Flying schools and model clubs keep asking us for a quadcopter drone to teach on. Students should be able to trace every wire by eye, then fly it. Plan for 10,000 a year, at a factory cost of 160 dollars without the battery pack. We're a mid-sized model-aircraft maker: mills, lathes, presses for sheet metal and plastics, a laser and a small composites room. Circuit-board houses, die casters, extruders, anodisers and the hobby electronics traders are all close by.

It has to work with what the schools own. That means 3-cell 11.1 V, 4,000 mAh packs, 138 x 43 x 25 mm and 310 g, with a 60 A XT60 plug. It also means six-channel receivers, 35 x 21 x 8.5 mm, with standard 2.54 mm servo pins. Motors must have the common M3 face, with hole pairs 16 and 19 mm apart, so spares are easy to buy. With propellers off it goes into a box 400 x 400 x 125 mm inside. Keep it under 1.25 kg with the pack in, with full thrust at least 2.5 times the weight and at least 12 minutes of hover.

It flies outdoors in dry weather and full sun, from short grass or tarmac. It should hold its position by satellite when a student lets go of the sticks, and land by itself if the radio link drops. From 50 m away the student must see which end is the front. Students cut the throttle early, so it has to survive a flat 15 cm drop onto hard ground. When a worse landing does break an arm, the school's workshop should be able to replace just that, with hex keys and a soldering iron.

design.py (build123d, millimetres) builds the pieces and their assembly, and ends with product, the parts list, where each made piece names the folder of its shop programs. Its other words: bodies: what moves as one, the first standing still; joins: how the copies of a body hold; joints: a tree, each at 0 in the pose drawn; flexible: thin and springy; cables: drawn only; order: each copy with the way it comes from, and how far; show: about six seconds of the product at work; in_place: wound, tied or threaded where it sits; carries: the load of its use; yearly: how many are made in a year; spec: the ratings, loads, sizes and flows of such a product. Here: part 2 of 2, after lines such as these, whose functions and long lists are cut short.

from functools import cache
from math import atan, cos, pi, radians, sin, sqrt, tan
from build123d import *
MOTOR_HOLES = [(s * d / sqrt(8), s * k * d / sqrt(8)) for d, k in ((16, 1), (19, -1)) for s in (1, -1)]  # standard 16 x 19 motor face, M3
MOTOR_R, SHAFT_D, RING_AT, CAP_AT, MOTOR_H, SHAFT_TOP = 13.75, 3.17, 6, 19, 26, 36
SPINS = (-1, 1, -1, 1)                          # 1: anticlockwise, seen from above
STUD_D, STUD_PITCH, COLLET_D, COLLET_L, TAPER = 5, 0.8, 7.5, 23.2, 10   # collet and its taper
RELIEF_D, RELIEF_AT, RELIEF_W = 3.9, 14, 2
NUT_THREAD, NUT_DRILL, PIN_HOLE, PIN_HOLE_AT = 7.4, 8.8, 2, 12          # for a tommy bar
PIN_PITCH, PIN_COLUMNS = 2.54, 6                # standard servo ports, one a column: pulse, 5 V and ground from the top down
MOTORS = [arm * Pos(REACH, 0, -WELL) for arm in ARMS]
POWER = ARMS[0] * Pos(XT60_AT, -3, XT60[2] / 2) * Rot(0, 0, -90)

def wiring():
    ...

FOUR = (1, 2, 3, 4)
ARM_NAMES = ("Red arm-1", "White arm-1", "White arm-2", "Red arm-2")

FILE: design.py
PROP_NAMES = ("Propeller CW-1", "Propeller CCW-1", "Propeller CW-2", "Propeller CCW-2")
COLLETS, NUTS = ([f"{hand}-hand {piece}-{n}" for n in (1, 2) for hand in ("Left", "Right")] for piece in ("collet", "nose nut"))

STUD = {"male": True, "d": STUD_D, "pitch": STUD_PITCH, "from": [0, 0, RELIEF_AT + RELIEF_W], "to": [0, 0, COLLET_L]}
TAPPED = {"male": False, "d": STUD_D, "pitch": STUD_PITCH, "from": [0, 0, 0], "to": [0, 0, NUT_THREAD]}
MOTOR = "brushless outrunner motor 2212, 1000 rpm/V, 11.1 V 180 W"
ALUMINIUM = "aluminium 7075-T6"
NYLON = "PA6-GF30"
THRUST, DROP = 9, 90                            # newtons: each propeller flat out, the battery on its plate in a 15 cm drop
names = lambda piece, first, last: [f"{piece}-{n}" for n in range(first, last + 1)]
put = lambda copies, way=(0, 0, 1), travel=30: {"put": copies, "from": way, "travel": travel}
BELOW = (0, 0, -1)

product = {
    "name": "Quadcopter, 450 mm",
    "yearly": 10000,
    "pieces": {
        "Red arm": {"folder": "arm", "material": NYLON, "finish": "#e2452d plastic"},
        "White arm": {"folder": "arm", "material": NYLON, "finish": "white plastic"},
        "Top plate": {"folder": "top_plate", "material": "FR4", "finish": "#22332f plastic"},      # on all boards the finish is solder mask
        "Bottom plate": {"folder": "bottom_plate", "material": "FR4", "finish": "#22332f plastic"},        # its copper's paths are printed on the underside
        "Propeller CW": {"folder": "propeller_cw", "material": NYLON, "finish": "#1c302b plastic"},
        "Propeller CCW": {"folder": "propeller_ccw", "material": NYLON, "finish": "#1c302b plastic"},
        "Left-hand collet": {"folder": "collet_left", "material": ALUMINIUM, "finish": "black anodised aluminium", "threads": [STUD]},      # dyed to mark its hand
        "Right-hand collet": {"folder": "collet", "material": ALUMINIUM, "finish": "aluminium", "threads": [STUD]},
        "Drive collar": {"folder": "drive_collar", "material": ALUMINIUM, "finish": "aluminium"},
        "Prop washer": {"folder": "prop_washer", "material": "aluminium 5052-H32", "finish": "aluminium"},
        "Left-hand nose nut": {"folder": "nose_nut_left", "material": ALUMINIUM, "finish": "aluminium", "threads": [TAPPED]},
        "Right-hand nose nut": {"folder": "nose_nut", "material": ALUMINIUM, "finish": "aluminium", "threads": [TAPPED]},
        "Controller base": {"folder": "controller_base", "material": "ASA", "finish": "light grey plastic"},
        "Controller cover": {"folder": "controller_cover", "material": "ASA", "finish": "light grey plastic"},
        "Controller board": {"folder": "controller_board", "material": "FR4", "finish": "green plastic"},
        "Puck base": {"folder": "puck_base", "material": "ASA", "finish": "white plastic"},
        "Puck cap": {"folder": "puck_cap", "material": "ASA", "finish": "white plastic"},
        "Cable boot": {"folder": "cable_boot", "material": "TPE", "finish": "#a3b5b8 plastic"},
        "Controller pad": {"folder": "controller_pad", "material": "foam", "finish": "#e3d5a0 plastic"},
        "Mounting pad": {"folder": "mounting_pad", "material": "foam", "finish": "#e3d5a0 plastic"},
        "Battery pad": {"folder": "battery_pad", "material": "foam", "finish": "black plastic"},
        "Insert": {"bought": "INSERT M2.5x4"},
        "Frame screw": {"bought": "ISO4762 M2.5x5", "finish": "blackened steel"},       # set with thread locker
        "Motor screw": {"bought": "ISO4762 M3x8", "finish": "blackened steel"},         # set with thread locker
        "Case screw": {"bought": "TAPPING 2.2x9.5"},
        "Puck screw": {"bought": "TAPPING 2.2x8"},
        # The motor's base and cap are anodised, its windings enamelled, and the shaft in its cap is steel
        "Motor base": {"bought": MOTOR, "material": "aluminium", "finish": "#e8990f paint", "grams": 9,
                       "threads": [{"male": False, "d": 3, "pitch": 0.5, "from": [x, y, 0], "to": [x, y, RING_AT - 0.5]} for x, y in MOTOR_HOLES]},
        "Motor stator": {"bought": MOTOR, "material": "copper", "finish": "#33160d paint", "grams": 21},
        "Motor ring": {"bought": MOTOR, "material": "steel", "finish": "chrome", "grams": 14},
        "Motor cap": {"bought": MOTOR, "material": "aluminium", "finish": "#f0a010 paint", "grams": 6},
        # A bought unit's material and finish are those of its sleeve, case or board
        "Speed controller": {"bought": "brushless speed controller 30 A, 7.4 to 16.8 V, with current limit and low-voltage cut-off", "material": "PVC", "finish": "#e6cf35 plastic", "grams": 25},
        "Tape": {"bought": "clear adhesive tape 36 mm", "material": "PVC", "finish": "clear", "grams": 0.9, "flexible": True},
        "Battery": {"bought": "lithium polymer pack 11.1 V 4000 mAh 25C with balance lead", "material": "PVC", "finish": "#93abb5 plastic", "grams": 310},
        "Battery strap": {"bought": "hook-and-loop strap 20 x 200", "material": "fabric", "finish": "black plastic", "grams": 4},
        "Fuse": {"bought": "surface-mount fuse 80 A, 32 V", "material": "PA6", "finish": "white plastic", "grams": 2},
        "Plug tie": {"bought": "cable tie 2.5 x 150, sun-resistant", "material": "PA6", "finish": "black plastic", "grams": 0.4},
        "Alarm tie": {"bought": "cable tie 2.5 x 150, sun-resistant", "material": "PA6", "finish": "black plastic", "grams": 0.4},
        "Power plug": {"bought": "XT60 plug 60 A", "material": "PA6", "finish": "#f5d338 plastic", "grams": 3.5},
        "Power socket": {"bought": "XT60 socket 60 A", "material": "PA6", "finish": "#f0cf62 plastic", "grams": 3.5},
        "Voltage alarm": {"bought": "cell voltage alarm for 2 to 3 cells", "material": "PVC", "finish": "#c5d2c8 plastic", "grams": 6},
        "Balance plug": {"bought": "4-pole balance plug, 2.5 mm pitch", "material": "PA6", "finish": "white plastic", "grams": 0.5},
        "Pin header": {"bought": "right-angle pin header 3 x 6, 2.54 mm", "material": "PBT-GF30", "finish": "black plastic", "grams": 1.5},
        "Signal plug": {"bought": "servo plug 1 x 3, 2.54 mm", "material": "PA6", "finish": "dark grey plastic", "grams": 0.4},
        "Lead socket": {"bought": "JST GH side-entry socket, 4 poles, 1 A", "material": "PA6", "finish": "white plastic", "grams": 0.2},
        "Lead plug": {"bought": "JST GH latching plug, 4 poles, 1 A", "material": "PA6", "finish": "white plastic", "grams": 0.1},
        "Status lamp": {"bought": "self-adhesive three-colour LED lamp 5 V 0.3 W, sealed, with a servo lead for 3.3 V data", "material": "PC", "finish": "clear", "grams": 3},
        "Satellite module": {"bought": "satellite receiver and compass module 5 V 0.25 W with patch aerial", "material": "FR4", "finish": "green paint", "grams": 14},
        "Receiver": {"bought": "2.4 GHz six-channel radio receiver 5 V 0.2 W with 3.3 V pulses", "material": "ABS", "finish": "#1c2622 plastic", "grams": 7},
        "Power module": {"bought": "power module 7 to 26 V in, 5 V 3 A out, with a 10:1 battery voltage output", "material": "ABS", "finish": "#465c57 plastic", "grams": 13},
    },
    "bodies": {"frame": ["Bottom plate-1"],
               **{f"rotor {n}": [*handed, *[f"{p}-{n}" for p in ("Motor ring", "Motor cap", "Drive collar", "Prop washer")]]
                  for n, *handed in zip(FOUR, PROP_NAMES, COLLETS, NUTS)}},

    "joins": [
        # The inserts are knurled and melted in, not pressed cold
        *[[i, ARM_NAMES[k // 4], "press"] for k, i in enumerate(names("Insert", 1, 16))],
        *[[i, ARM_NAMES[k // 2], "press"] for k, i in enumerate(names("Insert", 17, 24))],
        *[[c, f"Motor cap-{n}", "clamp"] for n, c in zip(FOUR, COLLETS)],     # the nut closes the jaws through the collar's taper
        *[[t, held, "glue"] for k, t in enumerate(names("Tape", 1, 8)) for held in (ARM_NAMES[k // 2], f"Speed controller-{k // 2 + 1}")],
        *[["Battery strap-1", held, "tie"] for held in ("Battery-1", "Bottom plate-1")],     # drawn tight and closed by hook and loop
        *[[pad, held, "glue"] for pad, *pair in (("Controller pad-1", "Top plate-1", "Controller base-1"), ("Mounting pad-1", "Controller cover-1", "Puck base-1"),
                                                ("Mounting pad-2", "Top plate-1", "Receiver-1"), ("Mounting pad-3", "Top plate-1", "Power module-1")) for held in pair],
        *[[stuck, "Bottom plate-1", "glue"] for stuck in ("Battery pad-1", "Status lamp-1")],
        *[[socket, "Controller board-1", "solder"] for socket in names("Pin header", 1, 2) + names("Lead socket", 1, 3)],
        ["Fuse-1", "Bottom plate-1", "solder"],
        # All plugs hold by their sprung contacts and are pulled off by hand, but hot glue locks the motors' four signal plugs
        *[[plug, ("Pin header-1", "Receiver-1", "Pin header-2")[k // PIN_COLUMNS], "press"] for k, plug in enumerate(names("Signal plug", 1, 17))],
        *[[f"Lead plug-{n}", f"Lead socket-{n}", "press"] for n in (1, 2, 3)],
        ["Power socket-1", "Power plug-1", "press"], ["Balance plug-1", "Voltage alarm-1", "press"],
        *[["Plug tie-1", held, "tie"] for held in ("Power plug-1", "Red arm-1")],
        *[["Alarm tie-1", held, "tie"] for held in ("Voltage alarm-1", "Red arm-2")],
    ],
    "joints": [{"name": f"spin {n}", "type": "hinge", "on": "frame", "moves": f"rotor {n}", "at": tuple(m.position), "axis": [0, 0, 1]} for n, m in zip(FOUR, MOTORS)],
    "cables": wiring(),

    "order": [
        put(["Bottom plate-1"]), put(["Fuse-1"]), put(["Battery pad-1"]), put(["Status lamp-1"], BELOW),
        *[step for k, a in enumerate(ARM_NAMES) for step in (
            {"group": f"arm {k + 1}", "steps": [
                put([a]), put(names("Insert", 4 * k + 1, 4 * k + 4)), put(names("Insert", 2 * k + 17, 2 * k + 18), BELOW),
                put([f"Motor {p}-{k + 1}" for p in ("base", "stator", "ring", "cap")]), put(names("Motor screw", 4 * k + 1, 4 * k + 4), BELOW, 60),
                put([f"Speed controller-{k + 1}"], BELOW, 50), {"put": names("Tape", 2 * k + 1, 2 * k + 2), "in_place": "wound"}]},
            put([f"@arm {k + 1}"], travel=60))],
        put(names("Frame screw", 17, 24), BELOW),
        put(["Top plate-1"]), put(names("Frame screw", 1, 16)),
        put(["Controller pad-1", "Mounting pad-2", "Mounting pad-3"]),
        {"group": "controller", "steps": [
            {"group": "board", "steps": [put(["Controller board-1"]), put(names("Lead socket", 1, 3)), put(names("Pin header", 1, 2), BELOW)]},
            put(["Controller base-1"]), put(["@board"]), put(["Controller cover-1"]), put(names("Case screw", 1, 4))]},
        put(["@controller"]), put(["Mounting pad-1"]),
        {"group": "puck", "steps": [
            put(["Puck base-1"]), put(["Satellite module-1"]), put(names("Cable boot", 1, 2)), put(["Puck cap-1"]), put(names("Puck screw", 1, 3), BELOW)]},
        put(["Receiver-1", "Power module-1"]), put(["@puck"]),
        *[put([plug], (1 if k < 2 * PIN_COLUMNS else -1, 0, 0), 15) for k, plug in enumerate(names("Signal plug", 1, 17))],
        put(["Lead plug-1"], (0, 1, 0), 10), put(names("Lead plug", 2, 3), (0, -1, 0), 10),
        put(["Power plug-1"]), {"put": ["Plug tie-1"], "in_place": "threaded"},
        put(["Voltage alarm-1"]), {"put": ["Alarm tie-1"], "in_place": "threaded"},
        put(COLLETS), put(names("Drive collar", 1, 4)), put(list(PROP_NAMES)), put(names("Prop washer", 1, 4)), put(NUTS),
        put(["Battery-1"], (1, 0, 0), 160), {"put": ["Battery strap-1"], "in_place": "threaded"},
        put(["Balance plug-1"]),
        put(["Power socket-1"], tuple(POWER.x_axis.direction)),
    ],
    "show": [{"light": True, "seconds": 0.5},
             {"move": {f"spin {n}": 360 * spin for n, spin in zip(FOUR, SPINS)}, "seconds": 1.5},
             {"move": {f"spin {n}": 3600 * spin for n, spin in zip(FOUR, SPINS)}, "seconds": 4, "steady": True}],
    "carries": [{"on": ["Battery-1"], "newtons": DROP}],
    "spec": {"volts": 11.1, "watts": 510, "grams": 1100, "loads": [{"on": f"Motor base-{n}", "newtons": THRUST, "way": [0, 0, 1]} for n in FOUR]},
}
